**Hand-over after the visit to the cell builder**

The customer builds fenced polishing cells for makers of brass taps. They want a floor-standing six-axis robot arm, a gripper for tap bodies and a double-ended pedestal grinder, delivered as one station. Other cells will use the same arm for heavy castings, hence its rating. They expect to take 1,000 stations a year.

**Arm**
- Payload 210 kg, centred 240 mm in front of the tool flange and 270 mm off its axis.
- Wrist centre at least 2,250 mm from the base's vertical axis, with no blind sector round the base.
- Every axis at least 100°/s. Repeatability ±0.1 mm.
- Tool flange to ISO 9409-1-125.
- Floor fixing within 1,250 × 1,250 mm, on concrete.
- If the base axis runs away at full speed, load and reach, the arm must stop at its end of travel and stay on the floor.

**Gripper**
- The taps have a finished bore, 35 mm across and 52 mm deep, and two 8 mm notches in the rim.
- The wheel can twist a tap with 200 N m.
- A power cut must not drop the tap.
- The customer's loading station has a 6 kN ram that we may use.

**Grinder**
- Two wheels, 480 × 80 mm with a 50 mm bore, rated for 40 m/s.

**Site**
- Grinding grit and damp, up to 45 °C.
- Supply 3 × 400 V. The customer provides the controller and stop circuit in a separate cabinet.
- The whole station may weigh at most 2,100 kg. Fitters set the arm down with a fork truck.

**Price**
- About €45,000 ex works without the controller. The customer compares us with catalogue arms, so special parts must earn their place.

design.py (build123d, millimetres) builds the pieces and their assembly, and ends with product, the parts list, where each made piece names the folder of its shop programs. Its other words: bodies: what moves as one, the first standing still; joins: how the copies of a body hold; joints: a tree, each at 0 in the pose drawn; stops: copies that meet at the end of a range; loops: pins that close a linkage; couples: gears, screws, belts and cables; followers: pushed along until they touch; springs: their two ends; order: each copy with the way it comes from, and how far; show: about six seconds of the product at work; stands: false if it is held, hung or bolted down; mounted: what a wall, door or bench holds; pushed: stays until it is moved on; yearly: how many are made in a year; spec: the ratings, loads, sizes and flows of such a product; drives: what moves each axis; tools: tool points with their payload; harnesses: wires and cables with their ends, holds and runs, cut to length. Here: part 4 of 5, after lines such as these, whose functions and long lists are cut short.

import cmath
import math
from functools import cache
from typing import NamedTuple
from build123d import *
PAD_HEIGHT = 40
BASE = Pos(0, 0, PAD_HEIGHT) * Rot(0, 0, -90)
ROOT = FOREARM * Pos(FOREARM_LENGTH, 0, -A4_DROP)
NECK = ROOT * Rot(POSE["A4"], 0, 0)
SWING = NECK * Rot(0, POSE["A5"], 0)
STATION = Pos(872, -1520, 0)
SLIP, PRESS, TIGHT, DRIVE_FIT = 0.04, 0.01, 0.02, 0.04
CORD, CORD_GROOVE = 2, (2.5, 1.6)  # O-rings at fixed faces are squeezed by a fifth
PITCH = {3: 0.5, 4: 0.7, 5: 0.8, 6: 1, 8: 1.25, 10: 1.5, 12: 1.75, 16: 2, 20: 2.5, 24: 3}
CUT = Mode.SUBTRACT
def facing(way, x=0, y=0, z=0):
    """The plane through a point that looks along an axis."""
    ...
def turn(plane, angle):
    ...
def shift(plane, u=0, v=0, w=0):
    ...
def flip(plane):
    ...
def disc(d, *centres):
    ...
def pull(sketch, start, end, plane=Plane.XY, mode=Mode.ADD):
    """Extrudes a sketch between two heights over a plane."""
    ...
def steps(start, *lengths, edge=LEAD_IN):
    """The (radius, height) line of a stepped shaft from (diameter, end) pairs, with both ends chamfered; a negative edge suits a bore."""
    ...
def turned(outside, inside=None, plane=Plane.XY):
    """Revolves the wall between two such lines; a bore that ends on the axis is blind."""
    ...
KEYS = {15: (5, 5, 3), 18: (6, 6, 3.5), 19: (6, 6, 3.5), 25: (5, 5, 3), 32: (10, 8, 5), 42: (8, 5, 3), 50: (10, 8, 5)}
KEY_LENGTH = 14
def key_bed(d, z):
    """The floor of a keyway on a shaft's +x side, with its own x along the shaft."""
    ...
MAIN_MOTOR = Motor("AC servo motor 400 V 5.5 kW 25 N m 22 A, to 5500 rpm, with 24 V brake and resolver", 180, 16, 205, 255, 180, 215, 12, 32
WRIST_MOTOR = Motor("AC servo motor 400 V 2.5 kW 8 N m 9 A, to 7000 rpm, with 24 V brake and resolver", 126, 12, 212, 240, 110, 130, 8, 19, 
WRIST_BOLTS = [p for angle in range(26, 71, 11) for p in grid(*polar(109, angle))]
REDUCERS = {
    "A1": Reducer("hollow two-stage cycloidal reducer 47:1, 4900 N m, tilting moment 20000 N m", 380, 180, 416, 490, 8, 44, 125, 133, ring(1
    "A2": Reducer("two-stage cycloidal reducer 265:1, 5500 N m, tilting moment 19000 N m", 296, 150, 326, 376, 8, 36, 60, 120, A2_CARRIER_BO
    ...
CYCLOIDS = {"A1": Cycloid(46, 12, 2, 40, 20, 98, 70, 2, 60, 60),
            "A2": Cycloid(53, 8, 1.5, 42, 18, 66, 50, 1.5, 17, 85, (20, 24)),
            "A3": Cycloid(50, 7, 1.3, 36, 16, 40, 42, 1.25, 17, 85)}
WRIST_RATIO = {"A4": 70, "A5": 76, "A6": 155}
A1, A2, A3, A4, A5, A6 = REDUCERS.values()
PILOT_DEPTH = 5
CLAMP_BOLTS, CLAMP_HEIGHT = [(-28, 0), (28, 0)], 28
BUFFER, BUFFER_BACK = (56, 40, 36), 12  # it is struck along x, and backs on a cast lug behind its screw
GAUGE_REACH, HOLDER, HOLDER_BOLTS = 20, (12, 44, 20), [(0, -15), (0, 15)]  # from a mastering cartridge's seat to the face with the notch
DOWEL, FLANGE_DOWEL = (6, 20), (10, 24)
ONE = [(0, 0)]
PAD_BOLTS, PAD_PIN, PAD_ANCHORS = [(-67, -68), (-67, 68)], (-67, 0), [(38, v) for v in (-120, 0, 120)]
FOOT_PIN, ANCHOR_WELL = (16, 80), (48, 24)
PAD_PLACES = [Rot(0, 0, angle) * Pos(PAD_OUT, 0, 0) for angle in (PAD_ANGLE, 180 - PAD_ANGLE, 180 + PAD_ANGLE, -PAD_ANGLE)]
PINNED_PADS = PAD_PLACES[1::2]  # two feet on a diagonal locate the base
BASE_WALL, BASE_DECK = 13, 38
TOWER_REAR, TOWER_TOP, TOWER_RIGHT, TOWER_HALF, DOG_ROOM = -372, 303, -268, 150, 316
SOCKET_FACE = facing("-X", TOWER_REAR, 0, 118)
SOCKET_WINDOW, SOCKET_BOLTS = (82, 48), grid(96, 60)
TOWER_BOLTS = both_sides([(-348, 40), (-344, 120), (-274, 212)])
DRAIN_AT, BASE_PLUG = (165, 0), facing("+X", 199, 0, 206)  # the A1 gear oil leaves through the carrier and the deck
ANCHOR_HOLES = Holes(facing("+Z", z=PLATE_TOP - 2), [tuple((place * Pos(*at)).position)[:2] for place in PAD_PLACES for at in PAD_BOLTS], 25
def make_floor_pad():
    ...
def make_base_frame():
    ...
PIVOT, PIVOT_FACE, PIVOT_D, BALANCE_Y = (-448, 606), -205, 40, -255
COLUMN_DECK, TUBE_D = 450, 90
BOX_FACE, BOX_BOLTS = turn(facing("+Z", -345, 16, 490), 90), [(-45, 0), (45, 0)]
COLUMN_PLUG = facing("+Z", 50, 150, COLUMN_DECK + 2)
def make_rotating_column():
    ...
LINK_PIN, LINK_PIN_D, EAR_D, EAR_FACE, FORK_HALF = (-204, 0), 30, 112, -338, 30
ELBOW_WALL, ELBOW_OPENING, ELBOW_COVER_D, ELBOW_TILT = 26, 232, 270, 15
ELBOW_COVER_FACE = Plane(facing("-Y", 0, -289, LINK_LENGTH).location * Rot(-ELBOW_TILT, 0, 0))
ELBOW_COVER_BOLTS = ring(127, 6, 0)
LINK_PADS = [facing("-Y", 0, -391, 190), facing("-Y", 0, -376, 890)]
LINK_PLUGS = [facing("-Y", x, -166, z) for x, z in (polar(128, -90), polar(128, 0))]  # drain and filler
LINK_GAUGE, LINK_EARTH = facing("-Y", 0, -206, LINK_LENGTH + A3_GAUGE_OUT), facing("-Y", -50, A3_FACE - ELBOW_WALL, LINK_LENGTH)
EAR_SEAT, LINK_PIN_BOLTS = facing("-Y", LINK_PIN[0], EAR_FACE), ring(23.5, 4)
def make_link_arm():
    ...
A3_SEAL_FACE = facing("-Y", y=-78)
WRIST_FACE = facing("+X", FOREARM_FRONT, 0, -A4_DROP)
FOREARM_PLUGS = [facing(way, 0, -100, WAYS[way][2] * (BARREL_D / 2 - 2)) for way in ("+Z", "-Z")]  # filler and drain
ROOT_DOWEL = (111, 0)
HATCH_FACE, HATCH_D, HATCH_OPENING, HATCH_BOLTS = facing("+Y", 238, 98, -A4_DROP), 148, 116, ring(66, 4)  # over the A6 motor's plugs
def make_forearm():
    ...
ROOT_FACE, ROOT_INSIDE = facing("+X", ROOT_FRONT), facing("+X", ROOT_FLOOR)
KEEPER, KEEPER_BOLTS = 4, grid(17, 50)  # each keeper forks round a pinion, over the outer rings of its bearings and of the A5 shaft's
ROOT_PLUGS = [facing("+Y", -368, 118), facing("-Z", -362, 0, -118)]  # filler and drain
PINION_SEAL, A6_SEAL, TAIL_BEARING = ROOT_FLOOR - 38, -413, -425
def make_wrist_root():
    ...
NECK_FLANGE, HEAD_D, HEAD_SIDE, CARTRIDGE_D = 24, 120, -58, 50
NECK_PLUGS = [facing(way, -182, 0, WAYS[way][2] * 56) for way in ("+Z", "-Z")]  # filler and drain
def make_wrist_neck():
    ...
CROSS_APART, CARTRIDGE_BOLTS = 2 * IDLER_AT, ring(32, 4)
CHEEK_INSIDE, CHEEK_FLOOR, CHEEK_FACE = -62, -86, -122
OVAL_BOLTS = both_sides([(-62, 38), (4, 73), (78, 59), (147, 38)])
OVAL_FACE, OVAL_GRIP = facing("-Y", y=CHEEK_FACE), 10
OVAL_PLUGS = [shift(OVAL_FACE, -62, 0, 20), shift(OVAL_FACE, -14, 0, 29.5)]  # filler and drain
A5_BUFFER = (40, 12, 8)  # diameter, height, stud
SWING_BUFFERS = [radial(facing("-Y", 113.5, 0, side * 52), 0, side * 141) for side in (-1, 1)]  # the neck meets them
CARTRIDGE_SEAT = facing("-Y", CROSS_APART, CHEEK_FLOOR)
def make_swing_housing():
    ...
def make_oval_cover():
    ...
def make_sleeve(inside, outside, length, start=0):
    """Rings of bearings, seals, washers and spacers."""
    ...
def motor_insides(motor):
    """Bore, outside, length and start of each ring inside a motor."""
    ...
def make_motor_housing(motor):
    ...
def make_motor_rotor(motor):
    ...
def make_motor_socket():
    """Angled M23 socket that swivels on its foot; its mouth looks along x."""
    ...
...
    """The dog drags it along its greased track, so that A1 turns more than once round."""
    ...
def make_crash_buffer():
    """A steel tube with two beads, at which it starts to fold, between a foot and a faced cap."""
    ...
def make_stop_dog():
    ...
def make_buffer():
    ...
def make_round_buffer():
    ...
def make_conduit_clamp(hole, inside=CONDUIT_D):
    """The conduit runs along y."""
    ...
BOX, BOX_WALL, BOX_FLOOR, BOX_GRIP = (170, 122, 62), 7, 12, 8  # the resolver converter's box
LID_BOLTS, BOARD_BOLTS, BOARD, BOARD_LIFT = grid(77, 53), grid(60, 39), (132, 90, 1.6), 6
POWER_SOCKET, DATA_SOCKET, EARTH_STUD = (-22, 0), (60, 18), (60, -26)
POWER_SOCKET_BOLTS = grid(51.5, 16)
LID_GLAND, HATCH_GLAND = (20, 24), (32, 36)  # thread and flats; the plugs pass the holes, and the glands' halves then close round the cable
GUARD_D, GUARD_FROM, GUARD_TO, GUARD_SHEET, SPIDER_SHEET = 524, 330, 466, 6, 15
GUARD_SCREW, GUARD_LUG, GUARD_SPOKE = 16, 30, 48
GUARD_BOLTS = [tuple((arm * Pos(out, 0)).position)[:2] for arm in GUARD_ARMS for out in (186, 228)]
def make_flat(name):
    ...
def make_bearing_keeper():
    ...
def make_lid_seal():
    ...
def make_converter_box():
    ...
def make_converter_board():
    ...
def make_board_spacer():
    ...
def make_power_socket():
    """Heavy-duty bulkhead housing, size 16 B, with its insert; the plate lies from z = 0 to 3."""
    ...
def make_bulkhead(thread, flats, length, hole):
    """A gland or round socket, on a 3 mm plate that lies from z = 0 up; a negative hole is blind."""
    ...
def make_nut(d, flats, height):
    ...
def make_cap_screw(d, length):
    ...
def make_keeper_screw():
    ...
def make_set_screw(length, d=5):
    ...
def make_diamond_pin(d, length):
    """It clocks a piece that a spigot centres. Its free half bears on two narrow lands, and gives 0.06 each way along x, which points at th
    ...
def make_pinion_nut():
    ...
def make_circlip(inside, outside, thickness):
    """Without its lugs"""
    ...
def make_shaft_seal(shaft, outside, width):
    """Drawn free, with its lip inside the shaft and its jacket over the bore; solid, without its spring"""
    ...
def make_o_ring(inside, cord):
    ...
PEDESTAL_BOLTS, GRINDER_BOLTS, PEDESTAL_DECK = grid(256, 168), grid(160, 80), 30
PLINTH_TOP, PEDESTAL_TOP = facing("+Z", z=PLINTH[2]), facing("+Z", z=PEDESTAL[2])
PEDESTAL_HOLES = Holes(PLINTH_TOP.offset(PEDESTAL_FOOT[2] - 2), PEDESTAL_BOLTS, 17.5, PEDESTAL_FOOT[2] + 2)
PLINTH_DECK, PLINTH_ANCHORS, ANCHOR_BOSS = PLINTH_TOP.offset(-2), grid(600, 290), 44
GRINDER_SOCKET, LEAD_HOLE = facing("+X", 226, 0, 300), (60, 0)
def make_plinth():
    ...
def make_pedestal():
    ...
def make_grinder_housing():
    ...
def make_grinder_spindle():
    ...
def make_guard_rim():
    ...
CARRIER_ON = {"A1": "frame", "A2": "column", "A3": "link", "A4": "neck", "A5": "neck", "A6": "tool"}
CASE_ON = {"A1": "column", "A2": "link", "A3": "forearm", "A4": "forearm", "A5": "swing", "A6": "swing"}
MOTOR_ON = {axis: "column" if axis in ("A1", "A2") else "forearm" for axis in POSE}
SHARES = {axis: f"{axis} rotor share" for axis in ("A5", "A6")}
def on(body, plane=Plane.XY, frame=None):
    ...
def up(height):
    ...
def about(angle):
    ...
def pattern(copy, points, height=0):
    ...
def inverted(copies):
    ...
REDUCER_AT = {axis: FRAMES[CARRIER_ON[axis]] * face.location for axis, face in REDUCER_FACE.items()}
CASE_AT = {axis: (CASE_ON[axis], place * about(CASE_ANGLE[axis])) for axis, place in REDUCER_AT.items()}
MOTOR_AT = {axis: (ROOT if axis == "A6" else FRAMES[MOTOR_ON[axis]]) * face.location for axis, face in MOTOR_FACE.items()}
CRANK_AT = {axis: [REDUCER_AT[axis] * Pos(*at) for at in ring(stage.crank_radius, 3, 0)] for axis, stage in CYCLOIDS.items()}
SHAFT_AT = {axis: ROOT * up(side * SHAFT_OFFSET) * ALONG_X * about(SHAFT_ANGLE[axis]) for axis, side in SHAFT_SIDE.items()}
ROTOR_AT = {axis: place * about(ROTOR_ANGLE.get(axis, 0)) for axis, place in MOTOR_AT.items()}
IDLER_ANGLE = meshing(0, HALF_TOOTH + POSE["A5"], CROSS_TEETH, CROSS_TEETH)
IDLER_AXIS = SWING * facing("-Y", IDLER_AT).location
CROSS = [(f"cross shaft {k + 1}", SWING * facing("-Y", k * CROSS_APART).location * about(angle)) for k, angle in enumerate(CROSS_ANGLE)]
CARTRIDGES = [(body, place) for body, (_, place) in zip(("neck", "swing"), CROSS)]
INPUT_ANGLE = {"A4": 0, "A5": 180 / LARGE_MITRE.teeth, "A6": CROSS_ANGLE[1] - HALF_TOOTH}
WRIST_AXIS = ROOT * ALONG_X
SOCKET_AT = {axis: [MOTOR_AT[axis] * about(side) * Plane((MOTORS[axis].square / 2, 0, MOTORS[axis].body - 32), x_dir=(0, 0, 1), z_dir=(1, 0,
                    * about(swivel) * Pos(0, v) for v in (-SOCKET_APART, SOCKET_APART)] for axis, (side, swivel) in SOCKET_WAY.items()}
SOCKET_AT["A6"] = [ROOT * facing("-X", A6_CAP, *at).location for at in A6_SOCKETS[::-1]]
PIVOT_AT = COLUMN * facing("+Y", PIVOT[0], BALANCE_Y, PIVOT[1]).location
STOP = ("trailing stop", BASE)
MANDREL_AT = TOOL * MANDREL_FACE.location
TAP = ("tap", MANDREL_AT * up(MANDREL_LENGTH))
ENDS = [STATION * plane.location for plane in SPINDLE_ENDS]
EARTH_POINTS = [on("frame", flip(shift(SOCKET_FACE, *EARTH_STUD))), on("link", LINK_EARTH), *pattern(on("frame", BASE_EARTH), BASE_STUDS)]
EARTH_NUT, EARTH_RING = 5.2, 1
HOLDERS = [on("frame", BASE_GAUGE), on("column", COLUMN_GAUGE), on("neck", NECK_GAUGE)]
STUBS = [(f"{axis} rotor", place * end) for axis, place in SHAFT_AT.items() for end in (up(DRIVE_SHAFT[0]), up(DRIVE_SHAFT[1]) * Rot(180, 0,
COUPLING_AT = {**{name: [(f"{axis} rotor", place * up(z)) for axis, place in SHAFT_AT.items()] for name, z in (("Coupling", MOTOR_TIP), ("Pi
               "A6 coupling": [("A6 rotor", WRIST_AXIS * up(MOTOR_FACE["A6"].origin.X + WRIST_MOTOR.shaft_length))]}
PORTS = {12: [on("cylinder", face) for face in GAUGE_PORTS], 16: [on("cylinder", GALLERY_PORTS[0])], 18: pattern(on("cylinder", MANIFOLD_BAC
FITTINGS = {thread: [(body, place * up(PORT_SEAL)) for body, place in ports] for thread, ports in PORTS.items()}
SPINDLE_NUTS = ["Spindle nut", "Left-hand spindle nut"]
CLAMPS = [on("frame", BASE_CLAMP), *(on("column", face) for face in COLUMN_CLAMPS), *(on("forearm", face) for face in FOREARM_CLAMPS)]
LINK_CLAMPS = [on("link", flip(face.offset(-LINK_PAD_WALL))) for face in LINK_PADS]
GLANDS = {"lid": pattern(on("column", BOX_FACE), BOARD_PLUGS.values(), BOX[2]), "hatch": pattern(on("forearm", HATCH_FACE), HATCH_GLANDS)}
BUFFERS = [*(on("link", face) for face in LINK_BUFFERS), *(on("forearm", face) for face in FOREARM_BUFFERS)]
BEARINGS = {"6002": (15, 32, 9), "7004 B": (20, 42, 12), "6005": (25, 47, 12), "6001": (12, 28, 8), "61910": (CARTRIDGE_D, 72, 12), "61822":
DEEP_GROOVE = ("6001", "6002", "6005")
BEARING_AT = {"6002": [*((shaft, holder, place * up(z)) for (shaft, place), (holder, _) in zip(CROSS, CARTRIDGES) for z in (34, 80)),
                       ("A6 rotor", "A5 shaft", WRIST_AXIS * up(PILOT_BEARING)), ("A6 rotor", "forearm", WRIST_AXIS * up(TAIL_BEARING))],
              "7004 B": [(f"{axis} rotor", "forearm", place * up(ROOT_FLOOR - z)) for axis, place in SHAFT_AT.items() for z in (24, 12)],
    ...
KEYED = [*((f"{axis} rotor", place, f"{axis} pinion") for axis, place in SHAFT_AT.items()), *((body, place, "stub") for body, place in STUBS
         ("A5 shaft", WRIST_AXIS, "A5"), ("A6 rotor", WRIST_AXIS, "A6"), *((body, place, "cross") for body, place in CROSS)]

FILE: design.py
# bore, outside, width; copies
SEALS = {"Tube seal": ((TUBE_D, 110, 12), [on("column", facing("+Z", z=COLUMN_DECK - 22))]),
         "Motor seal": ((60, 80, 8), [("column", MOTOR_AT[axis] * up(-PILOT_DEPTH - 10)) for axis in ("A1", "A2")]),
         "A3 pinion seal": ((25, 47, 7), [on("forearm", A3_SEAL_FACE.offset(-12))]),
         "Wrist pinion seal": ((18, 30, 7), [("forearm", place * up(PINION_SEAL)) for place in SHAFT_AT.values()]),
         "A6 shaft seal": ((15, 30, 7), [("forearm", WRIST_AXIS * up(A6_SEAL))]),
         "Cheek seal": ((CARTRIDGE_D, 65, 8), [("swing", CROSS[0][1] * up(2 - CHEEK_INSIDE))])}
# Class 10.9, set with medium thread lock, which also seals those that reach oil; thread, length; copies
SCREWS = {
    "A1 carrier screw": (16, 60, inverted(pattern(("frame", REDUCER_AT["A1"]), A1.carrier_bolts, 2 - BASE_DECK))),
    "A1 case screw": (16, 110, inverted(pattern(CASE_AT["A1"], [at for at in A1.case_bolts if at not in DOG_BOLTS], A1.flange_from))),
    "A2 carrier screw": (16, 65, pattern(("column", MOTOR_AT["A2"]), A2.carrier_bolts)),
    "A2 case screw": (12, 45, inverted(pattern(CASE_AT["A2"], A2.case_bolts, A2.flange_from))),
    "A3 carrier screw": (16, 50, inverted(pattern(("link", REDUCER_AT["A3"]), A3.carrier_bolts, -ELBOW_WALL))),
    "A3 case screw": (12, 45, inverted(pattern(CASE_AT["A3"], A3.case_bolts, A3.flange_from))),
    "Wrist screw": (10, 180, inverted(pattern(CASE_AT["A4"], WRIST_BOLTS, A4.flange_from))),
    "A4 case screw": (10, 55, inverted(pattern(CASE_AT["A4"], A4.case_bolts, A4.flange_from))),
    "A4 carrier screw": (10, 40, inverted(pattern(("neck", REDUCER_AT["A4"]), A4.carrier_bolts, -NECK_FLANGE))),
    "A5 carrier screw": (10, 75, pattern(("neck", REDUCER_AT["A5"]), A5.carrier_bolts, A5.length)),
    "A5 case screw": (8, 40, pattern(CASE_AT["A5"], A5.case_bolts, A5.length + 7)),
    "A6 case screw": (8, 20, inverted(pattern(CASE_AT["A6"], A6.case_bolts, A6.flange_from + 8))),
    "Flange screw": (8, 20, pattern(on("tool", Plane.YZ), A6.carrier_bolts, -9)),
    "Cartridge screw": (5, 12, pattern(on("swing", CARTRIDGE_SEAT), CARTRIDGE_BOLTS, 3)),
    "Main motor screw": (12, 35, [copy for axis in CYCLOIDS for copy in pattern((MOTOR_ON[axis], MOTOR_AT[axis]), MAIN_MOTOR.bolts, MAIN_MOTOR.flange)]),
    "Wrist motor screw": (8, 25, [copy for axis in WRIST_RATIO for copy in pattern(("forearm", MOTOR_AT[axis]), WRIST_MOTOR.bolts, WRIST_MOTOR.flange)]),
    **{f"{axis} pinion screw": (8, pinion.screw, inverted([(f"{axis} rotor", ROTOR_AT[axis] * up(-pinion.end - PINION_RING[2]))])) for axis, pinion in PINIONS.items()},
    "Oval cover screw": (6, 20, pattern(on("swing", OVAL_FACE), OVAL_BOLTS, OVAL_GRIP)),
    "Tube screw": (6, 16, inverted(pattern(on("frame"), TUBE_BOLTS, TUBE_FROM))),
    "Dog screw": (16, 130, pattern(on("column", DOG_HOLES.face), DOG_BOLTS)),
    "Tower screw": (16, 35, pattern(on("frame"), TOWER_BOLTS, TOWER_TOP + TOWER_PLATE)),
    "Buffer screw": (8, 40, [(body, place * up(BUFFER[2] - 10)) for body, place in BUFFERS]),
    "Holder screw": (5, 30, [copy for holder in HOLDERS for copy in pattern(holder, HOLDER_BOLTS, HOLDER[2])]),
    "Clamp screw": (6, 25, [copy for clamp in CLAMPS for copy in pattern(clamp, CLAMP_BOLTS, 12)]),
    "Link clamp screw": (6, 45, [copy for face in LINK_PADS for copy in pattern(on("link", face), CLAMP_BOLTS)]),
    "Elbow cover screw": (5, 12, pattern(on("link", ELBOW_COVER_FACE), ELBOW_COVER_BOLTS, 5)),
    "Hatch screw": (5, 10, pattern(on("forearm", HATCH_FACE), HATCH_BOLTS, 3)),
    "Socket plate screw": (6, 12, pattern(on("frame", SOCKET_FACE), SOCKET_BOLTS, 3)),
    "Box screw": (6, 16, pattern(on("column", BOX_FACE), BOX_BOLTS, BOX_GRIP + 1)),
    "Lid screw": (4, 10, pattern(on("column", BOX_FACE), LID_BOLTS, BOX[2] + 3)),
    "Board screw": (3, 6, pattern(on("column", BOX_FACE), BOARD_BOLTS, BOX_FLOOR + BOARD_LIFT + BOARD[2])),
    "Pivot screw": (12, 25, inverted([("column", PIVOT_AT * up(-EYE_BEARING[2] / 2 - 8))])),
    "Link pin screw": (6, 16, pattern(on("link", EAR_SEAT), LINK_PIN_BOLTS, 6)),
    "Adapter screw": (10, 40, pattern(on("tool", Plane.YZ), TOOL_BOLTS, 25)),
    "Beam screw": (10, 45, pattern(on("tool", BEAM_FRONT), BEAM_BOLTS, -BEAM_POCKET_DEPTH)),
    "Mandrel screw": (8, 70, pattern(on("tool", MANDREL_SCREWS), MANDREL_BOLTS)),
    "Pedestal screw": (16, 45, pattern(on("frame", PEDESTAL_HOLES.face, STATION), PEDESTAL_BOLTS)),
    "Grinder screw": (16, 55, inverted(pattern(on("frame", PEDESTAL_TOP, STATION), GRINDER_BOLTS, -PEDESTAL_DECK))),
    "Guard screw": (GUARD_SCREW, GUARD_LUG + SPIDER_SHEET, inverted([copy for end in ENDS for copy in pattern(("frame", end), GUARD_BOLTS, GUARD_FROM - GUARD_LUG)])),
    "Socket screw": (4, 16, pattern(on("frame", shift(SOCKET_FACE, *POWER_SOCKET)), POWER_SOCKET_BOLTS, 8)),
    "Earth stud": (6, 16, [(body, place * up(EARTH_NUT + EARTH_RING)) for body, place in EARTH_POINTS])}
MOTOR_KINDS = {"Main": (MAIN_MOTOR, list(CYCLOIDS)), "Wrist": (WRIST_MOTOR, list(WRIST_RATIO))}
COPIES = {
    "Floor pad": [("frame", BASE * place) for place in PAD_PLACES],
    "Foot pin": [("frame", BASE * place * Pos(*PAD_PIN, 2 - PAD_HEIGHT)) for place in PINNED_PADS],
    "Anchor cap": [*(copy for place in PAD_PLACES for copy in pattern(("frame", BASE * place), PAD_ANCHORS)), *pattern(on("frame", PLINTH_DECK, STATION), PLINTH_ANCHORS)],
    "Base washer": pattern(on("frame", ANCHOR_HOLES.face), ANCHOR_HOLES.at),
    "Base bolt": pattern(on("frame", ANCHOR_HOLES.face), ANCHOR_HOLES.at, 4),

    "Base frame": [on("frame")], "Cable tube": [on("frame")], "Rotating column": [on("column")], "Link arm": [on("link")], "Forearm": [on("forearm")],
    "Wrist root": [("forearm", ROOT)], "Wrist neck": [on("neck")], "Swing housing": [on("swing")], "Oval cover": [on("swing")],
    "A5 cover": pattern(CASE_AT["A5"], ONE, A5.length), "Tool flange": [on("tool", Plane.YZ)],
    "Elbow cover": [on("link", ELBOW_COVER_FACE)], "Hatch cover": [on("forearm", HATCH_FACE)], "Socket plate": [on("frame", SOCKET_FACE)],
    "Tower plate": [("frame", BASE * up(TOWER_TOP))], "Stop dog": [on("column")], "Drain O-ring": pattern(("frame", REDUCER_AT["A1"]), [DRAIN_AT], CORD_SUNK),
    "A1 buffer": [on("trailing stop", face, BASE) for face in STOP_SIDES], "A5 buffer": [on("swing", face) for face in SWING_BUFFERS],
    "Trailing stop": [STOP], "Buffer": BUFFERS,
    **{f"{axis} reducer case": [copy] for axis, copy in CASE_AT.items()},
    **{f"{axis} reducer carrier": [(CARRIER_ON[axis], place)] for axis, place in REDUCER_AT.items()},
    **{f"{axis} main bearing": [(body, place * up(z)) for z in bearing_heights(axis)] for axis, (body, place) in CASE_AT.items()},
    **{f"{axis} output seal": [copy] for axis, copy in CASE_AT.items()},
    **{f"{axis} case O-ring": [CASE_AT[axis]] for axis in CASE_RINGS}, **{f"{axis} carrier O-ring": [(CARRIER_ON[axis], REDUCER_AT[axis])] for axis in CARRIER_RINGS},
    **{f"{axis} crank": [(f"{axis} crank {k + 1}", place) for k, place in enumerate(places)] for axis, places in CRANK_AT.items()},
    **{f"{axis} {name} disc": [(f"{axis} {name} disc", REDUCER_AT[axis] * Pos(side * stage.throw, 0))] for axis, stage in CYCLOIDS.items() for name, side in (("first", 1), ("second", -1))},
    **{f"{axis} input crank": [(f"{axis} input", REDUCER_AT[axis] * about(angle))] for axis, angle in INPUT_ANGLE.items()},
    "A1 centre gear": [("A1 input", REDUCER_AT["A1"])],
    **{f"{kind} motor {part}": [(MOTOR_ON[axis], MOTOR_AT[axis]) for axis in axes] for kind, (_, axes) in MOTOR_KINDS.items() for part in ("housing", "stator", "brake", "resolver")},
    **{f"{kind} motor bearing": [(SHARES.get(axis, MOTOR_ON[axis]), MOTOR_AT[axis] * up(z)) for axis in axes for z in (0, motor.body - 14)] for kind, (motor, axes) in MOTOR_KINDS.items()},
    **{f"{kind} motor socket": [(MOTOR_ON[axis], place) for axis in axes for place in SOCKET_AT[axis]] for kind, (_, axes) in MOTOR_KINDS.items()},
    **{f"{kind} motor rotor": [(f"{axis} rotor", ROTOR_AT[axis]) for axis in axes] for kind, (_, axes) in MOTOR_KINDS.items()},
    **{f"{axis} pinion": inverted([(f"{axis} rotor", ROTOR_AT[axis])]) for axis in PINIONS},
    "Pinion sealing washer": inverted([(f"{axis} rotor", ROTOR_AT[axis] * up(-pinion.end)) for axis, pinion in PINIONS.items()]),
    **{f"{axis} pinion": [(f"{axis} rotor", place)] for axis, place in SHAFT_AT.items()},
    "Drive shaft": [(f"{axis} rotor", place) for axis, place in SHAFT_AT.items()],
    "Shaft stub": STUBS, "Pinion nut": [(f"{axis} rotor", place * up(PINION_NUT)) for axis, place in SHAFT_AT.items()],
    "Bearing keeper": [on("forearm", turn(ROOT_INSIDE, angle), ROOT) for angle in (180, 0)], "Keeper screw": pattern(on("forearm", turn(ROOT_INSIDE, 180), ROOT), KEEPER_BOLTS, KEEPER),
    **COUPLING_AT, "Coupling set screw": [(body, place * facing("-X", ((COUPLINGS[name][0] if z > 0 else 19) - PRESS) / -2 - SET_SCREWS["Coupling"], 0, z).location)
                                          for name, copies in COUPLING_AT.items() for body, place in copies for z in COUPLINGS[name][3]],
    "A6 shaft circlip": [("A6 rotor", WRIST_AXIS * up(z - 1)) for _, _, z in SHAFTS["A6"].grooves],
    "Idler gear": [("idler", IDLER_AXIS * about(IDLER_ANGLE))], "Idler pin": [("swing", IDLER_AXIS)], "Idler circlip": [("swing", IDLER_AXIS * up(SHAFTS["idler"].grooves[0][1]))],
    "Dowel": [*pattern(on("forearm", WRIST_FACE), [ROOT_DOWEL], -DOWEL[1] / 2), *pattern(on("tool", Plane.YZ), [CARRIER_DOWEL], FLANGE_BACK - DOWEL[1] / 2),
              *pattern(("tool", MANDREL_AT), [MANDREL_DOWEL], -MANDREL_FOOT[1] - DOWEL[1] / 2)],
    "A4 wheel": [("A4 input", WRIST_AXIS)], "A5 wheel": [("A5 shaft", WRIST_AXIS)], "A5 shaft": [("A5 shaft", WRIST_AXIS)], "A6 shaft": [("A6 rotor", WRIST_AXIS)],
    "Large mitre gear": [on("A5 shaft", facing("-X"), NECK), on("A5 input", turn(facing("+Y"), INPUT_ANGLE["A5"]), NECK)],
    "Small mitre gear": [*CROSS, on("A6 rotor", facing("-X"), NECK), on("A6 input", turn(facing("+X", CROSS_APART), -INPUT_ANGLE["A6"]), SWING)],
    "Cross shaft": CROSS, "Cross gear": CROSS, "Bearing cartridge": CARTRIDGES[:1], "Flanged cartridge": [on("swing", facing("-Y", CROSS_APART))], "Neck cap": [on("neck", facing("+X", 46))],
    **{f"Key {width} mm": [(body, place * key_bed(d, z).location) for body, place, name in KEYED for d, z in SHAFTS[name].keys if KEYS[d][0] == width] for width in (5, 6)},
    **{f"Bearing {size} {name}": [(copy[k], copy[2]) for copy in copies] for size, copies in BEARING_AT.items() for k, name in enumerate(("inner", "outer"))},
    "Oil plug": [on("column", COLUMN_PLUG), on("frame", BASE_PLUG), *(on("link", face) for face in LINK_PLUGS), *(on("forearm", face) for face in FOREARM_PLUGS),
                 *(on("forearm", face, ROOT) for face in ROOT_PLUGS), *(on("neck", face) for face in NECK_PLUGS), *(on("swing", face) for face in OVAL_PLUGS), on("cylinder", GALLERY_PORTS[1])],
    "Gauge holder": HOLDERS,
    "Mastering cartridge": [*(on(body, HOLDER_FACE, place) for body, place in HOLDERS), on("link", LINK_GAUGE), *(on(CASE_ON[axis], face, CASE_AT[axis][1]) for axis, face in CASE_GAUGES.items())],
    **{name: [on("cylinder")] for name in ("Cylinder eye", "Cylinder tube", "Manifold", "Gland", "Bellows")}, **{name: [on("rod")] for name in ("Piston", "Piston rod", "Rod end")},
    "Rear bellows clamp": [("cylinder", BALANCE * up(GLAND[1] - 5))], "Front bellows clamp": [("rod", ROD * up(ROD_SHOULDER + 5))],
    "Bore seal": [("cylinder", BALANCE * up(sum(GLAND_GROOVE[1:]) / 2))], "Rod seal": inverted([("cylinder", BALANCE * up(ROD_GROOVE[2]))]), "Wiper": [("cylinder", BALANCE * up(WIPER_GROOVE[1]))],
    "Piston seal": [("rod", ROD * up(PISTON_GROOVE[1]))], "Piston O-ring": [("rod", ROD * up(sum(SPIGOT_GROOVE[1:]) / 2))],
    "Rod guide ring": [("cylinder", BALANCE * up(z)) for _, z, _ in ROD_GUIDES], "Piston guide ring": [("rod", ROD * up(z)) for _, z, _ in PISTON_GUIDES],
    "Piston set screw": [on("rod", PISTON_LOCK.offset(ROD_THREAD[0] / 2 + SET_SCREWS["Piston"] - PISTON_LOCK.origin.X))],
    "Accumulator": FITTINGS[18], "Pressure gauge": FITTINGS[12][:1], "Bursting disc": FITTINGS[12][1:], "Filling valve": FITTINGS[16],
    **{f"Port seal M{thread}": ports for thread, ports in PORTS.items()}, "Manifold O-ring": [on("cylinder", groove.floor.offset(groove.height / 2)) for groove in MANIFOLD_GROOVES],
    "Collar set screw": [on("cylinder", face.offset(COLLAR_GROOVE[0] / 2 + COLLAR_SCREW - abs(face.origin.X))) for face in COLLAR_LOCKS],
    "Breather": [on("cylinder", BREATHER)], "Eye circlip": [on("cylinder", EYE_GROOVE.floor)],
    "Pivot pin": [("column", PIVOT_AT)], "Pivot washer": [("column", PIVOT_AT)], "Link pin": [on("link", EAR_SEAT)], "Rod end ring": [on("link", EAR_SEAT.offset(EAR_FACE - BALANCE_Y))],
    "Base clamp": CLAMPS[:1], "Cable clamp": CLAMPS[-1:], "Conduit clamp": CLAMPS[1:-1], "Link clamp": LINK_CLAMPS,
    "Converter box": [on("column", BOX_FACE)], "Converter lid": [on("column", BOX_FACE.offset(BOX[2]))],
    "Converter board": [on("column", BOX_FACE.offset(BOX_FLOOR + BOARD_LIFT))], "Board spacer": pattern(on("column", BOX_FACE), BOARD_BOLTS, BOX_FLOOR),
    "Cable gland": GLANDS["lid"], "Hatch gland": GLANDS["hatch"], "Lid seal": [on("column", BOX_FACE)], "Sealing washer": pattern(on("column", BOX_FACE), BOX_BOLTS, BOX_GRIP),
    "Power socket": [on("frame", shift(SOCKET_FACE, *POWER_SOCKET))], "Data socket": [on("frame", shift(SOCKET_FACE, *DATA_SOCKET))],
    "Gland nut": inverted(GLANDS["lid"]), "Hatch gland nut": inverted(GLANDS["hatch"]),
    "Socket nut": inverted(pattern(on("frame", shift(SOCKET_FACE, *POWER_SOCKET)), POWER_SOCKET_BOLTS)),
    "Data socket nut": [on("frame", flip(shift(SOCKET_FACE, *DATA_SOCKET)))],
    "Earth nut": [*EARTH_POINTS, on("frame", shift(SOCKET_FACE, *EARTH_STUD, 3))],
    "Gripper adapter": [on("tool", Plane.YZ)], "Flange dowel": [on("tool", turn(shift(Plane.YZ, *TOOL_HOLES[0], -FLANGE_DOWEL[1] / 2), 90))], "Gripper beam": [on("tool")],
    "Mandrel": [("tool", MANDREL_AT)], "Expanding sleeve": [("tool", MANDREL_AT)], "Drive pin": [on("tool", face, MANDREL_AT) for face in DRIVE_PINS], "Tap body": [TAP],
    **{name: [("drawbar", MANDREL_AT)] for name in ("Drawbar", "Drawbar cap", "Release button")}, "Drawbar spring": [("tool", MANDREL_AT * up(BUTTON_FACE))],
    **{name: [("frame", STATION)] for name in ("Plinth", "Pedestal", "Grinder housing")}, "Grinder spindle": [("spindle", STATION)], "Grinder stator": [("frame", ENDS[0])],
    "Grinder socket": [on("frame", GRINDER_SOCKET.offset(-3), STATION)],
    "Grinder bearing": [("frame", end) for end in ENDS], "Guard rim": [("frame", end) for end in ENDS],
    "Guard cheek": [("frame", end * up(GUARD_TO - GUARD_SHEET)) for end in ENDS], "Guard spider": [("frame", end * up(GUARD_FROM)) for end in ENDS],
    "Grinding wheel": [("spindle", end) for end in ENDS], **{name: [("spindle", end)] for name, end in zip(SPINDLE_NUTS, ENDS)},
    "Wheel flange": [("spindle", end * place) for end in ENDS for place in (up(WHEEL_FROM - BLOTTER) * Rot(180, 0, 0), up(WHEEL_FROM + WHEEL[1] + BLOTTER))],
    "Blotter": [("spindle", end * up(z)) for end in ENDS for z in (WHEEL_FROM - BLOTTER, WHEEL_FROM + WHEEL[1])],
    **{name: copies for name, (_, copies) in SEALS.items()}, **{name: copies for name, (_, _, copies) in SCREWS.items()}}


def make_bearing_ring(size, outer):
    """Two plain rings for the small deep-groove sizes; in the others the balls or rollers are one round ring, on the inner race"""
    inside, outside, width = BEARINGS[size]
    if size in DEEP_GROOVE:
        race = round(inside + 0.32 * (outside - inside), 1)
        return make_sleeve(race + 0.06, outside, width) if outer else make_sleeve(inside, race, width)
    middle, ball = (inside + outside) / 4, (outside - inside) / 7
    with BuildPart() as race:
        if outer:
            add(make_sleeve(2 * middle + ball, outside, width))
        else:
            add(make_sleeve(inside, 2 * middle - ball, width))
        with Locations((0, 0, width / 2)):
            Torus(middle, ball + 0.03 * outer, mode=CUT if outer else Mode.ADD)
    return race.part


def make_cap(hole, start):
    """A soft cap that is pushed into a hole."""
    with BuildPart() as cap:
        turned(steps(start, (hole + 0.2, start + 7)))
        pull(disc(hole - 5), start, start + 5, mode=CUT)
    return cap.part


def placed(name, piece):
    return [place * piece for _, place in COPIES[name]]


def screws(name):
    return placed(name, make_cap_screw(*SCREWS[name][:2]))


def seals(name):
    return placed(name, make_shaft_seal(*SEALS[name][0]))


if __name__ == "__main__":
    assembly = Compound(children=[
        *placed("Floor pad", make_floor_pad()),  # Floor pad
        *placed("Base washer", make_sleeve(25, 44, 4)),  # Base washer
        *placed("Base bolt", make_fitting(24, 70, 36, 15)),  # Base bolt
        *placed("Base frame", make_base_frame()),  # Base frame
        *placed("Rotating column", make_rotating_column()),  # Rotating column
        *placed("Link arm", make_link_arm()),  # Link arm
        *placed("Forearm", make_forearm()),  # Forearm
        *placed("Wrist root", make_wrist_root()),  # Wrist root
        *placed("Wrist neck", make_wrist_neck()),  # Wrist neck
        *placed("Swing housing", make_swing_housing()),  # Swing housing
        *placed("Oval cover", make_oval_cover()),  # Oval cover
        *placed("Stop dog", make_stop_dog()),  # Stop dog
        *placed("Trailing stop", make_trailing_stop()),  # Trailing stop
        *placed("Buffer", make_buffer()),  # Buffer
        *placed("Neck cap", make_cap(CARTRIDGE_D, 0)),  # Neck cap
        *placed("Oil plug", make_oil_plug()),  # Oil plug
        *placed("Cylinder eye", make_cylinder_eye()),  # Cylinder eye
        *placed("Manifold", make_manifold()),  # Manifold
        *placed("Rod end", make_rod_end()),  # Rod end
        *placed("Rod end ring", make_rod_end_ring()),  # Rod end ring
        *placed("Bellows", make_bellows()),  # Bellows
        *placed("Rear bellows clamp", make_cuff_clamp("Rear bellows clamp")),  # Rear bellows clamp
        *placed("Front bellows clamp", make_cuff_clamp("Front bellows clamp")),  # Front bellows clamp
        *placed("Accumulator", make_accumulator()),  # Accumulator
        *placed("Converter box", make_converter_box()),  # Converter box
        *placed("Converter board", make_converter_board()),  # Converter board
        *placed("Board spacer", make_board_spacer()),  # Board spacer
        *placed("Power socket", make_power_socket()),  # Power socket
        *placed("Gripper beam", make_gripper_beam()),  # Gripper beam
        *placed("Tap body", make_tap_body()),  # Tap body
        *placed("Bearing keeper", make_bearing_keeper()),  # Bearing keeper
        *placed("Keeper screw", make_keeper_screw()),  # Keeper screw
        *placed("Lid seal", make_lid_seal()),  # Lid seal
        *placed("Plinth", make_plinth()),  # Plinth
        *placed("Pedestal", make_pedestal()),  # Pedestal
        *placed("Grinder housing", make_grinder_housing()),  # Grinder housing
        *placed("Grinder spindle", make_grinder_spindle()),  # Grinder spindle
        *placed("Guard rim", make_guard_rim()),  # Guard rim
        *placed("Cable tube", make_round("Cable tube")),  # Cable tube
        *placed("Bearing cartridge", make_round("Bearing cartridge")),  # Bearing cartridge
        *placed("A5 cover", make_round("A5 cover")),  # A5 cover
        *placed("Tool flange", make_round("Tool flange")),  # Tool flange
        *placed("Cylinder tube", make_round("Cylinder tube")),  # Cylinder tube
        *placed("Gland", make_round("Gland")),  # Gland
        *placed("Piston", make_round("Piston")),  # Piston
        *placed("Piston rod", make_round("Piston rod")),  # Piston rod
        *placed("Pivot pin", make_round("Pivot pin")),  # Pivot pin
        *placed("Pivot washer", make_round("Pivot washer")),  # Pivot washer
        *placed("Link pin", make_round("Link pin")),  # Link pin
        *placed("Gripper adapter", make_round("Gripper adapter")),  # Gripper adapter
        *placed("Mandrel", make_round("Mandrel")),  # Mandrel
        *placed("Wheel flange", make_wheel_flange()),  # Wheel flange
        *placed("Spindle nut", make_round("Spindle nut")),  # Spindle nut
        *placed("Left-hand spindle nut", make_round("Left-hand spindle nut")),  # Left-hand spindle nut
        *placed("Tower plate", make_flat("Tower plate")),  # Tower plate
        *placed("Socket plate", make_flat("Socket plate")),  # Socket plate
        *placed("Elbow cover", make_flat("Elbow cover")),  # Elbow cover
        *placed("Hatch cover", make_flat("Hatch cover")),  # Hatch cover
        *placed("Converter lid", make_flat("Converter lid")),  # Converter lid
        *placed("Guard cheek", make_flat("Guard cheek")),  # Guard cheek
        *placed("Guard spider", make_flat("Guard spider")),  # Guard spider
        *placed("A1 reducer case", make_reducer_case("A1")),  # A1 reducer case
        *placed("A1 reducer carrier", make_reducer_carrier("A1")),  # A1 reducer carrier
        *placed("A1 main bearing", make_main_bearing("A1")),  # A1 main bearing
        *placed("A1 output seal", make_output_seal("A1")),  # A1 output seal
        *placed("A1 crank", make_crank("A1")),  # A1 crank
        *placed("A1 first disc", make_cycloid_disc("A1", 1)),  # A1 first disc
        *placed("A1 second disc", make_cycloid_disc("A1", -1)),  # A1 second disc
        *placed("A1 pinion", make_input_pinion("A1")),  # A1 pinion
        *placed("A2 reducer case", make_reducer_case("A2")),  # A2 reducer case
        *placed("A2 reducer carrier", make_reducer_carrier("A2")),  # A2 reducer carrier
        *placed("A2 main bearing", make_main_bearing("A2")),  # A2 main bearing
        *placed("A2 output seal", make_output_seal("A2")),  # A2 output seal
        *placed("A2 crank", make_crank("A2")),  # A2 crank
        *placed("A2 first disc", make_cycloid_disc("A2", 1)),  # A2 first disc
        *placed("A2 second disc", make_cycloid_disc("A2", -1)),  # A2 second disc
        *placed("A2 pinion", make_input_pinion("A2")),  # A2 pinion
        *placed("A3 reducer case", make_reducer_case("A3")),  # A3 reducer case
        *placed("A3 reducer carrier", make_reducer_carrier("A3")),  # A3 reducer carrier
        *placed("A3 main bearing", make_main_bearing("A3")),  # A3 main bearing
        *placed("A3 output seal", make_output_seal("A3")),  # A3 output seal
        *placed("A3 crank", make_crank("A3")),  # A3 crank
        *placed("A3 first disc", make_cycloid_disc("A3", 1)),  # A3 first disc
        *placed("A3 second disc", make_cycloid_disc("A3", -1)),  # A3 second disc
        *placed("A3 pinion", make_input_pinion("A3")),  # A3 pinion
        *placed("A4 reducer case", make_reducer_case("A4")),  # A4 reducer case
        *placed("A4 reducer carrier", make_reducer_carrier("A4")),  # A4 reducer carrier
        *placed("A4 main bearing", make_main_bearing("A4")),  # A4 main bearing
        *placed("A4 output seal", make_output_seal("A4")),  # A4 output seal
        *placed("A4 input crank", make_input_crank("A4")),  # A4 input crank
        *placed("A5 reducer case", make_reducer_case("A5")),  # A5 reducer case
        *placed("A5 reducer carrier", make_reducer_carrier("A5")),  # A5 reducer carrier
        *placed("A5 main bearing", make_main_bearing("A5")),  # A5 main bearing
        *placed("A5 output seal", make_output_seal("A5")),  # A5 output seal
        *placed("A5 input crank", make_input_crank("A5")),  # A5 input crank
        *placed("A6 reducer case", make_reducer_case("A6")),  # A6 reducer case
        *placed("A6 reducer carrier", make_reducer_carrier("A6")),  # A6 reducer carrier
        *placed("A6 main bearing", make_main_bearing("A6")),  # A6 main bearing
        *placed("A6 output seal", make_output_seal("A6")),  # A6 output seal
        *placed("A6 input crank", make_input_crank("A6")),  # A6 input crank
        *placed("Main motor housing", make_motor_housing(MAIN_MOTOR)),  # Main motor housing
        *placed("Main motor rotor", make_motor_rotor(MAIN_MOTOR)),  # Main motor rotor
        *placed("Main motor socket", make_motor_socket()),  # Main motor socket
        *placed("Main motor stator", make_sleeve(*motor_insides(MAIN_MOTOR)["stator"])),  # Main motor stator
        *placed("Main motor brake", make_sleeve(*motor_insides(MAIN_MOTOR)["brake"])),  # Main motor brake
        *placed("Main motor resolver", make_sleeve(*motor_insides(MAIN_MOTOR)["resolver"])),  # Main motor resolver
        *placed("Main motor bearing", make_sleeve(*motor_insides(MAIN_MOTOR)["bearing"])),  # Main motor bearing
        *placed("Wrist motor housing", make_motor_housing(WRIST_MOTOR)),  # Wrist motor housing
        *placed("Wrist motor rotor", make_motor_rotor(WRIST_MOTOR)),  # Wrist motor rotor
        *placed("Wrist motor socket", make_motor_socket()),  # Wrist motor socket
        *placed("Wrist motor stator", make_sleeve(*motor_insides(WRIST_MOTOR)["stator"])),  # Wrist motor stator
        *placed("Wrist motor brake", make_sleeve(*motor_insides(WRIST_MOTOR)["brake"])),  # Wrist motor brake
        *placed("Wrist motor resolver", make_sleeve(*motor_insides(WRIST_MOTOR)["resolver"])),  # Wrist motor resolver
        *placed("Wrist motor bearing", make_sleeve(*motor_insides(WRIST_MOTOR)["bearing"])),  # Wrist motor bearing
        *placed("A1 centre gear", make_centre_gear()),  # A1 centre gear
        *placed("A4 pinion", make_shaft("A4 pinion")),  # A4 pinion
        *placed("A5 pinion", make_shaft("A5 pinion")),  # A5 pinion
        *placed("Drive shaft", make_round("Drive shaft")),  # Drive shaft
        *placed("A5 shaft", make_shaft("A5")),  # A5 shaft
        *placed("A6 shaft", make_shaft("A6")),  # A6 shaft
        *placed("Cross shaft", make_shaft("cross")),  # Cross shaft
        *placed("A4 wheel", make_wheel("A4")),  # A4 wheel
        *placed("A5 wheel", make_wheel("A5")),  # A5 wheel
        *placed("Cross gear", make_wheel("cross")),  # Cross gear
        *placed("Large mitre gear", make_mitre_gear(LARGE_MITRE)),  # Large mitre gear
        *placed("Small mitre gear", make_mitre_gear(SMALL_MITRE)),  # Small mitre gear
        *placed("Coupling", make_coupling("Coupling")),  # Coupling
        *placed("A6 coupling", make_coupling("A6 coupling")),  # A6 coupling
        *placed("Key 5 mm", make_key(5)),  # Key 5 mm
        *placed("Key 6 mm", make_key(6)),  # Key 6 mm
        *placed("Bearing 6002 inner", make_bearing_ring("6002", outer=False)),  # Bearing 6002 inner
        *placed("Bearing 6002 outer", make_bearing_ring("6002", outer=True)),  # Bearing 6002 outer
        *placed("Bearing 7004 B inner", make_bearing_ring("7004 B", outer=False)),  # Bearing 7004 B inner
        *placed("Bearing 7004 B outer", make_bearing_ring("7004 B", outer=True)),  # Bearing 7004 B outer
        *placed("Bearing 6005 inner", make_bearing_ring("6005", outer=False)),  # Bearing 6005 inner
        *placed("Bearing 6005 outer", make_bearing_ring("6005", outer=True)),  # Bearing 6005 outer
        *placed("Bearing 6001 inner", make_bearing_ring("6001", outer=False)),  # Bearing 6001 inner
        *placed("Bearing 6001 outer", make_bearing_ring("6001", outer=True)),  # Bearing 6001 outer
        *placed("Bearing 61910 inner", make_bearing_ring("61910", outer=False)),  # Bearing 61910 inner
        *placed("Bearing 61910 outer", make_bearing_ring("61910", outer=True)),  # Bearing 61910 outer
        *placed("Bearing 61822 inner", make_bearing_ring("61822", outer=False)),  # Bearing 61822 inner
        *placed("Bearing 61822 outer", make_bearing_ring("61822", outer=True)),  # Bearing 61822 outer
        *placed("Bearing SL045008 inner", make_bearing_ring("SL045008", outer=False)),  # Bearing SL045008 inner
        *placed("Bearing SL045008 outer", make_bearing_ring("SL045008", outer=True)),  # Bearing SL045008 outer
        *placed("Mastering cartridge", make_mastering_cartridge()),  # Mastering cartridge
        *placed("Pressure gauge", make_pressure_gauge()),  # Pressure gauge
        *placed("Bursting disc", make_fitting(12, 12, 19, 10, (16, 20))),  # Bursting disc
        *placed("Bore seal", make_o_ring(55, 3)),  # Bore seal
        *placed("Rod seal", make_u_cup(ROD_D, ROD_GROOVE[0], 6)),  # Rod seal
        *placed("Conduit clamp", make_conduit_clamp(6.6)),  # Conduit clamp
        *placed("Cable clamp", make_conduit_clamp(6.6, 28)),  # Cable clamp
        *placed("Base clamp", make_conduit_clamp(6.6, 20)),  # Base clamp
        *placed("Link clamp", make_conduit_clamp(6)),  # Link clamp
        *placed("Cable gland", make_bulkhead(*LID_GLAND, 24, 8)),  # Cable gland
        *placed("Hatch gland", make_bulkhead(*HATCH_GLAND, 24, 8)),  # Hatch gland
        *placed("Data socket", make_bulkhead(20, 27, 26, -20)),  # Data socket
        *placed("Grinder socket", make_bulkhead(20, 27, 26, -20)),  # Grinder socket
        *placed("Gland nut", make_nut(*LID_GLAND, 4)),  # Gland nut
        *placed("Hatch gland nut", make_nut(*HATCH_GLAND, 4)),  # Hatch gland nut
        *placed("Data socket nut", make_nut(20, 24, 4)),  # Data socket nut
        *placed("Socket nut", make_nut(4, 7, 3.2)),  # Socket nut
        *placed("Earth nut", make_nut(6, 10, EARTH_NUT)),  # Earth nut
        *placed("Flange dowel", make_diamond_pin(*FLANGE_DOWEL)),  # Flange dowel
        *placed("Grinder stator", make_sleeve(130, 210, 300, -150)),  # Grinder stator
        *placed("Grinder bearing", make_sleeve(60 + SLIP, 130, 31, 291)),  # Grinder bearing
        *placed("Grinding wheel", make_sleeve(SPINDLE_D + 0.1, *WHEEL, WHEEL_FROM)),  # Grinding wheel
        *placed("A1 case O-ring", make_face_ring(*CASE_RINGS["A1"])),  # A1 case O-ring
        *placed("A2 case O-ring", make_face_ring(*CASE_RINGS["A2"])),  # A2 case O-ring
        *placed("A3 case O-ring", make_face_ring(*CASE_RINGS["A3"])),  # A3 case O-ring
        *placed("A5 case O-ring", make_face_ring(*CASE_RINGS["A5"])),  # A5 case O-ring

        *placed("A6 case O-ring", make_face_ring(*CASE_RINGS["A6"])),  # A6 case O-ring
        *placed("A1 carrier O-ring", make_face_ring(*CARRIER_RINGS["A1"])),  # A1 carrier O-ring
        *placed("A2 carrier O-ring", make_face_ring(*CARRIER_RINGS["A2"])),  # A2 carrier O-ring
        *placed("A3 carrier O-ring", make_face_ring(*CARRIER_RINGS["A3"])),  # A3 carrier O-ring
        *placed("A4 carrier O-ring", make_face_ring(*CARRIER_RINGS["A4"])),  # A4 carrier O-ring
        *placed("A5 carrier O-ring", make_face_ring(*CARRIER_RINGS["A5"])),  # A5 carrier O-ring
        *placed("Filling valve", make_fitting(16, 12, 24, 8, (18, 24))),  # Filling valve
        *placed("Port seal M12", make_sleeve(*PORT_SEALS[12], PORT_SEAL)),  # Port seal M12
        *placed("Port seal M16", make_sleeve(*PORT_SEALS[16], PORT_SEAL)),  # Port seal M16
        *placed("Port seal M18", make_sleeve(*PORT_SEALS[18], PORT_SEAL)),  # Port seal M18
        *placed("Manifold O-ring", make_o_ring(70, 3)),  # Manifold O-ring
        *placed("Collar set screw", make_set_screw(COLLAR_SCREW, 8)),  # Collar set screw
        *placed("Breather", make_fitting(10, 8, 13, 4)),  # Breather
        *placed("Eye circlip", make_circlip(60, EYE_GROOVE.d, 2.5)),  # Eye circlip
        *placed("A6 shaft circlip", make_circlip(14.3, 19, 1)),  # A6 shaft circlip
        *placed("Idler circlip", make_circlip(11.5, 15.6, 1)),  # Idler circlip
        *placed("Pinion nut", make_pinion_nut()),  # Pinion nut
        *placed("Pinion coupling", make_coupling("Pinion coupling")),  # Pinion coupling
        *placed("Coupling set screw", make_set_screw(SET_SCREWS["Coupling"])),  # Coupling set screw
        *placed("Shaft stub", make_shaft("stub")),  # Shaft stub
        *placed("Idler gear", make_idler_gear()),  # Idler gear
        *placed("Idler pin", make_shaft("idler")),  # Idler pin
        *placed("Flanged cartridge", make_round("Flanged cartridge")),  # Flanged cartridge
        *placed("Piston seal", make_u_cup(PISTON_GROOVE[0], BORE_D, 7)),  # Piston seal
        *placed("Wiper", make_u_cup(ROD_D, WIPER_GROOVE[0], 4.8)),  # Wiper
        *placed("Piston O-ring", make_o_ring(25, CORD)),  # Piston O-ring
        *placed("Piston guide ring", make_guide_ring(PISTON_GUIDES[0][0], BORE_D - SLIP, 6)),  # Piston guide ring
        *placed("Rod guide ring", make_guide_ring(ROD_D + SLIP, ROD_GUIDES[0][0], 9.7)),  # Rod guide ring
        *placed("Piston set screw", make_set_screw(SET_SCREWS["Piston"])),  # Piston set screw
        *placed("A1 buffer", make_crash_buffer()),  # A1 buffer
        *placed("A5 buffer", make_round_buffer()),  # A5 buffer
        *placed("Gauge holder", make_gauge_holder()),  # Gauge holder
        *placed("Drain O-ring", make_o_ring(16, CORD)),  # Drain O-ring
        *placed("Dowel", make_diamond_pin(*DOWEL)),  # Dowel
        *placed("Foot pin", Solid.make_cylinder(FOOT_PIN[0] / 2, FOOT_PIN[1])),  # Foot pin
        *placed("Anchor cap", make_cap(ANCHOR_WELL[0], -7)),  # Anchor cap
        *placed("Drawbar", make_round("Drawbar")),  # Drawbar
        *placed("Drawbar cap", make_round("Drawbar cap")),  # Drawbar cap
        *placed("Release button", make_round("Release button")),  # Release button
        *placed("Drawbar spring", make_sleeve(*DRAW_SPRING)),  # Drawbar spring
        *placed("Expanding sleeve", make_expanding_sleeve()),  # Expanding sleeve
        *placed("Drive pin", make_drive_pin()),  # Drive pin
        *placed("Blotter", make_sleeve(SPINDLE_D + 0.1, WHEEL_FLANGE[0] + 6, BLOTTER)),  # Blotter
        *placed("Sealing washer", make_sleeve(6.2, 10, 1)),  # Sealing washer
        *placed("Pinion sealing washer", make_sleeve(*PINION_RING)),  # Pinion sealing washer
        *seals("Tube seal"),  # Tube seal
        *seals("Motor seal"),  # Motor seal
        *seals("A3 pinion seal"),  # A3 pinion seal
        *seals("Wrist pinion seal"),  # Wrist pinion seal
        *seals("A6 shaft seal"),  # A6 shaft seal
        *seals("Cheek seal"),  # Cheek seal
        *screws("A1 carrier screw"),  # A1 carrier screw
        *screws("A1 case screw"),  # A1 case screw
        *screws("A2 carrier screw"),  # A2 carrier screw
        *screws("A2 case screw"),  # A2 case screw
        *screws("A3 carrier screw"),  # A3 carrier screw
        *screws("A3 case screw"),  # A3 case screw
        *screws("Wrist screw"),  # Wrist screw
        *screws("A4 case screw"),  # A4 case screw
        *screws("A4 carrier screw"),  # A4 carrier screw
        *screws("A5 carrier screw"),  # A5 carrier screw
        *screws("A5 case screw"),  # A5 case screw
        *screws("A6 case screw"),  # A6 case screw
        *screws("Flange screw"),  # Flange screw
        *screws("Main motor screw"),  # Main motor screw
        *screws("Wrist motor screw"),  # Wrist motor screw
        *screws("A1 pinion screw"),  # A1 pinion screw
        *screws("A2 pinion screw"),  # A2 pinion screw
        *screws("A3 pinion screw"),  # A3 pinion screw
        *screws("Oval cover screw"),  # Oval cover screw
        *screws("Tube screw"),  # Tube screw
        *screws("Dog screw"),  # Dog screw
        *screws("Tower screw"),  # Tower screw
        *screws("Buffer screw"),  # Buffer screw
        *screws("Clamp screw"),  # Clamp screw
        *screws("Link clamp screw"),  # Link clamp screw
        *screws("Elbow cover screw"),  # Elbow cover screw
        *screws("Hatch screw"),  # Hatch screw
        *screws("Socket plate screw"),  # Socket plate screw
        *screws("Box screw"),  # Box screw
        *screws("Lid screw"),  # Lid screw
        *screws("Board screw"),  # Board screw
        *screws("Pivot screw"),  # Pivot screw
        *screws("Link pin screw"),  # Link pin screw
        *screws("Adapter screw"),  # Adapter screw
        *screws("Beam screw"),  # Beam screw
        *screws("Mandrel screw"),  # Mandrel screw
        *screws("Pedestal screw"),  # Pedestal screw
        *screws("Grinder screw"),  # Grinder screw
        *screws("Guard screw"),  # Guard screw
        *screws("Socket screw"),  # Socket screw
        *screws("Earth stud"),  # Earth stud
        *screws("Cartridge screw"),  # Cartridge screw
        *screws("Holder screw"),  # Holder screw
    ])

# ---------------------------------------------------------------- pieces
ORANGE, BLACK, OXIDE, STEEL = "#dd7108 paint", "black paint", "blackened steel", "steel"
GREY = "cast iron"
IRON, LIGHT, BAR, S235, S355, C45, ALLOY, CASE = ("ductile iron", "aluminium A356", "aluminium 6061-T6", "mild steel S235", "structural steel S355",
                                                  "steel C45", "alloy steel 42CrMo4", "case-hardening steel 16MnCr5")
MADE = {(IRON, ORANGE): ["Rotating column", "Link arm", "Wrist neck", "Swing housing", "Stop dog"], (IRON, BLACK): ["Base frame"], (GREY, BLACK): ["Plinth", "Pedestal"],
        (LIGHT, ORANGE): ["Forearm", "Wrist root", "Oval cover"], (BAR, ORANGE): ["A5 cover", "Elbow cover", "Hatch cover"],
        (BAR, BLACK): ["Converter box", "Converter lid", "Gripper adapter", "Gripper beam"],
        (S235, BLACK): ["Floor pad", "Socket plate", "Guard rim", "Guard cheek", "Guard spider"], (S355, BLACK): ["Tower plate", "Cylinder eye", "Cylinder tube", "Manifold"],
        (S355, OXIDE): ["Cable tube", "Bearing keeper", "Drive shaft", "Shaft stub", "Gauge holder"], ("FR4", "green plastic"): ["Converter board"], (ALLOY, "chrome"): ["Piston rod"],
        (C45, OXIDE): ["Tool flange", "Trailing stop", "Gland", "Pivot washer", "Mandrel", "Drawbar", "Drawbar cap", "Release button", "Wheel flange", *SPINDLE_NUTS],
        (C45, STEEL): ["Bearing cartridge", "Flanged cartridge", "Piston"],
        (ALLOY, OXIDE): ["Pivot pin", "Link pin", "Drive pin"], (ALLOY, STEEL): ["A5 shaft", "A6 shaft", "Cross shaft", "Idler pin"],
        (CASE, STEEL): ["A1 pinion", "A2 pinion", "A3 pinion", "A4 pinion", "A5 pinion", "A4 wheel", "A5 wheel", "Cross gear", "Idler gear"]}


def threads(d, start, end, at=ONE, plane=Plane.XY, pitch=0, male=False):
    return [{"male": male, "d": d, "pitch": pitch or PITCH[d], "from": plane.from_local_coords((u, v, start)), "to": plane.from_local_coords((u, v, end))} for u, v in at]


def bought(name, finish=STEEL, material="steel", kg=0, **words):
    return {"bought": name, "finish": finish, "material": material, **({"grams": round(kg * 1000)} if kg else {}), **words}


def reducer_pieces(axis):
    unit = REDUCERS[axis]
    inside = ["crank", "first disc", "second disc"] if axis in CYCLOIDS else ["input crank"]
    pieces = {f"{axis} {part}": bought(unit.name) for part in ("main bearing", *inside, *["centre gear"] * (unit is A1))}
    pieces[f"{axis} reducer case"] = bought(unit.name, ORANGE, kg=unit.case_kg)
    pieces[f"{axis} reducer carrier"] = bought(unit.name, ORANGE if axis in WRIST_RATIO else STEEL, kg=unit.carrier_kg)
    for part in ("output seal", *["case O-ring"] * (axis in CASE_RINGS), *["carrier O-ring"] * (axis in CARRIER_RINGS)):
        pieces[f"{axis} {part}"] = bought(unit.name, "black rubber", "rubber FKM")
    if unit is not A5:
        pieces[f"{axis} reducer carrier"]["threads"] = threads(unit.carrier_screw, 0, 2 * unit.carrier_screw, unit.carrier_bolts)
    if unit is A1:
        pieces["A1 reducer carrier"]["threads"] += threads(6, -5, 9, TUBE_BOLTS)
    if axis in CASE_GAUGES:
        pieces[f"{axis} reducer case"]["threads"] = threads(10, 0, -15, plane=CASE_GAUGES[axis])
    return pieces


def motor_pieces(kind, colour):
    motor = MOTOR_KINDS[kind][0]
    parts = {"housing": (0.2, colour), "stator": (0.4, "copper"), "rotor": (0.24, STEEL), "brake": (0.11, OXIDE), "resolver": (0.01, "brass"), "bearing": (0.012, STEEL), "socket": (0.008, colour)}
    pieces = {f"{kind} motor {part}": bought(motor.name, finish, kg=motor.kg * share) for part, (share, finish) in parts.items()}
    if motor is MAIN_MOTOR:
        pieces["Main motor rotor"]["threads"] = threads(8, -motor.shaft_length, 24 - motor.shaft_length)
    return pieces


ROD_END = "hydraulic rod end with a maintenance-free spherical plain bearing, bore 30, M24 x 2"
GRINDER = "three-phase grinder motor 400 V 7.5 kW 1450 rpm with a right-hand and a left-hand shaft end"
PIECES = {
    **{name: {"folder": name.lower().replace(" ", "_").replace("-", "_"), "material": material, "finish": finish} for (material, finish), names in MADE.items() for name in names},
    **{name: piece for axis in REDUCERS for name, piece in reducer_pieces(axis).items()}, **motor_pieces("Main", ORANGE), **motor_pieces("Wrist", BLACK),
    **{name: {"bought": f"ISO4762 M{d}x{length}", "finish": OXIDE} for name, (d, length, _) in SCREWS.items()},
    **{name: bought("radial shaft seal DIN 3760 {} x {} x {}".format(*size), "black rubber", "rubber FKM") for name, (size, _) in SEALS.items()},
    **{f"Bearing {size} {name}": {"bought": f"BEARING {size}"} if size in DEEP_GROOVE else bought("rolling bearing {}, {} x {} x {}".format(size, *BEARINGS[size]))
       for size in BEARINGS for name in ("inner", "outer")},
    **{f"Key {width} mm": bought(f"parallel key DIN 6885 A {width} x {width} x {KEY_LENGTH}") for width in (5, 6)},
    **{f"{name} mitre gear": bought(f"hardened mitre gear, module {gear.module}, {gear.teeth} teeth, finish-bored by its maker: keyed bore {gear.bore} S7{more}")
       for name, gear, more in (("Small", SMALL_MITRE, ""), ("Large", LARGE_MITRE, ", counterbore 32 K6 x 13"))},
    "Base bolt": {"bought": "ISO4017 M24x70", "finish": OXIDE}, "Base washer": {"bought": "ISO7089 M24", "finish": OXIDE},
    **{name: bought(f"{COUPLING_KINDS[name]} curved-tooth coupling 40 N m, keyed bores 19 and {front} F7", threads=[t for z in set_screws for t in threads(5, 17, 9, plane=facing("-X", z=z))])
       for name, (front, _, _, set_screws) in COUPLINGS.items()},
    **{f"{name} set screw": {"bought": f"ISO4026 M5x{length}", "finish": OXIDE} for name, length in SET_SCREWS.items()},
    **{name: bought("diamond dowel pin {} x {}, hardened and ground, shank p6, head f7".format(*size)) for name, size in (("Dowel", DOWEL), ("Flange dowel", FLANGE_DOWEL))},
    "Foot pin": {"bought": "ISO2338 {}x{}".format(*FOOT_PIN)},
    "A1 buffer": bought("crash buffer {} x {} with a stud M{}: a steel folding tube, 125 kN over 70 mm, 8.7 kJ".format(*CRASH_BUFFER), BLACK, threads=threads(CRASH_BUFFER[2], 0, -10, male=True)),
    "A5 buffer": bought("polyurethane stop buffer {} x {}, 95 Shore A, on a steel plate with a stud M{}".format(*A5_BUFFER), "black plastic", kg=0.03, threads=threads(A5_BUFFER[2], 0, -10, male=True)),
    "Anchor cap": bought("flush hole cap 48 x 7", "black rubber", "rubber NBR"), "Blotter": bought("wheel blotter 186 x 50 x 0.5", "dark grey paint", "card"),
    "Drawbar spring": bought("die spring ISO 10243 yellow 25 x 76, free length 76, 276 N/mm", "yellow paint", "spring steel", 0.13),
    "Expanding sleeve": bought(f"hardened expanding sleeve for a mandrel, {TAP_BORE} across, {CONE_ANGLE} degree cone", material="spring steel"),
    "Neck cap": bought("sealing end cap 50 x 7", "black rubber", "rubber NBR"), "Buffer": bought("polyurethane stop buffer on a steel core", "light grey plastic", kg=0.15),
    "Oil plug": bought("magnetic screw plug DIN 908 M16 x 1.5 with seal", "zinc steel", threads=threads(16, 0, -10, pitch=1.5, male=True)),
    "Mastering cartridge": bought("mastering gauge cartridge M10 with cap", OXIDE, threads=threads(10, 0, -11, male=True)),
    "Rod end": bought(ROD_END, BLACK, threads=threads(24, ROD_SHOULDER, ROD_SHOULDER + 34, pitch=2)), "Rod end ring": bought(ROD_END),
    **{name: {"bought": f"ORING {size}", "material": "rubber NBR"} for name, size in (("Bore seal", "55x3"), ("Manifold O-ring", "70x3"), ("Piston O-ring", "25x2"), ("Drain O-ring", "16x2"))},  # 90 Shore A; none slides
    **{name: bought(f"polyurethane {kind}, 93 Shore A, for mineral oil", "blue plastic", "TPE")
       for name, kind in (("Piston seal", "U-cup piston seal 56 x 46 x 7, 400 bar"), ("Rod seal", "U-cup rod seal 36 x 44 x 6, 400 bar"), ("Wiper", "wiper 36 x 44 x 4.8"))},
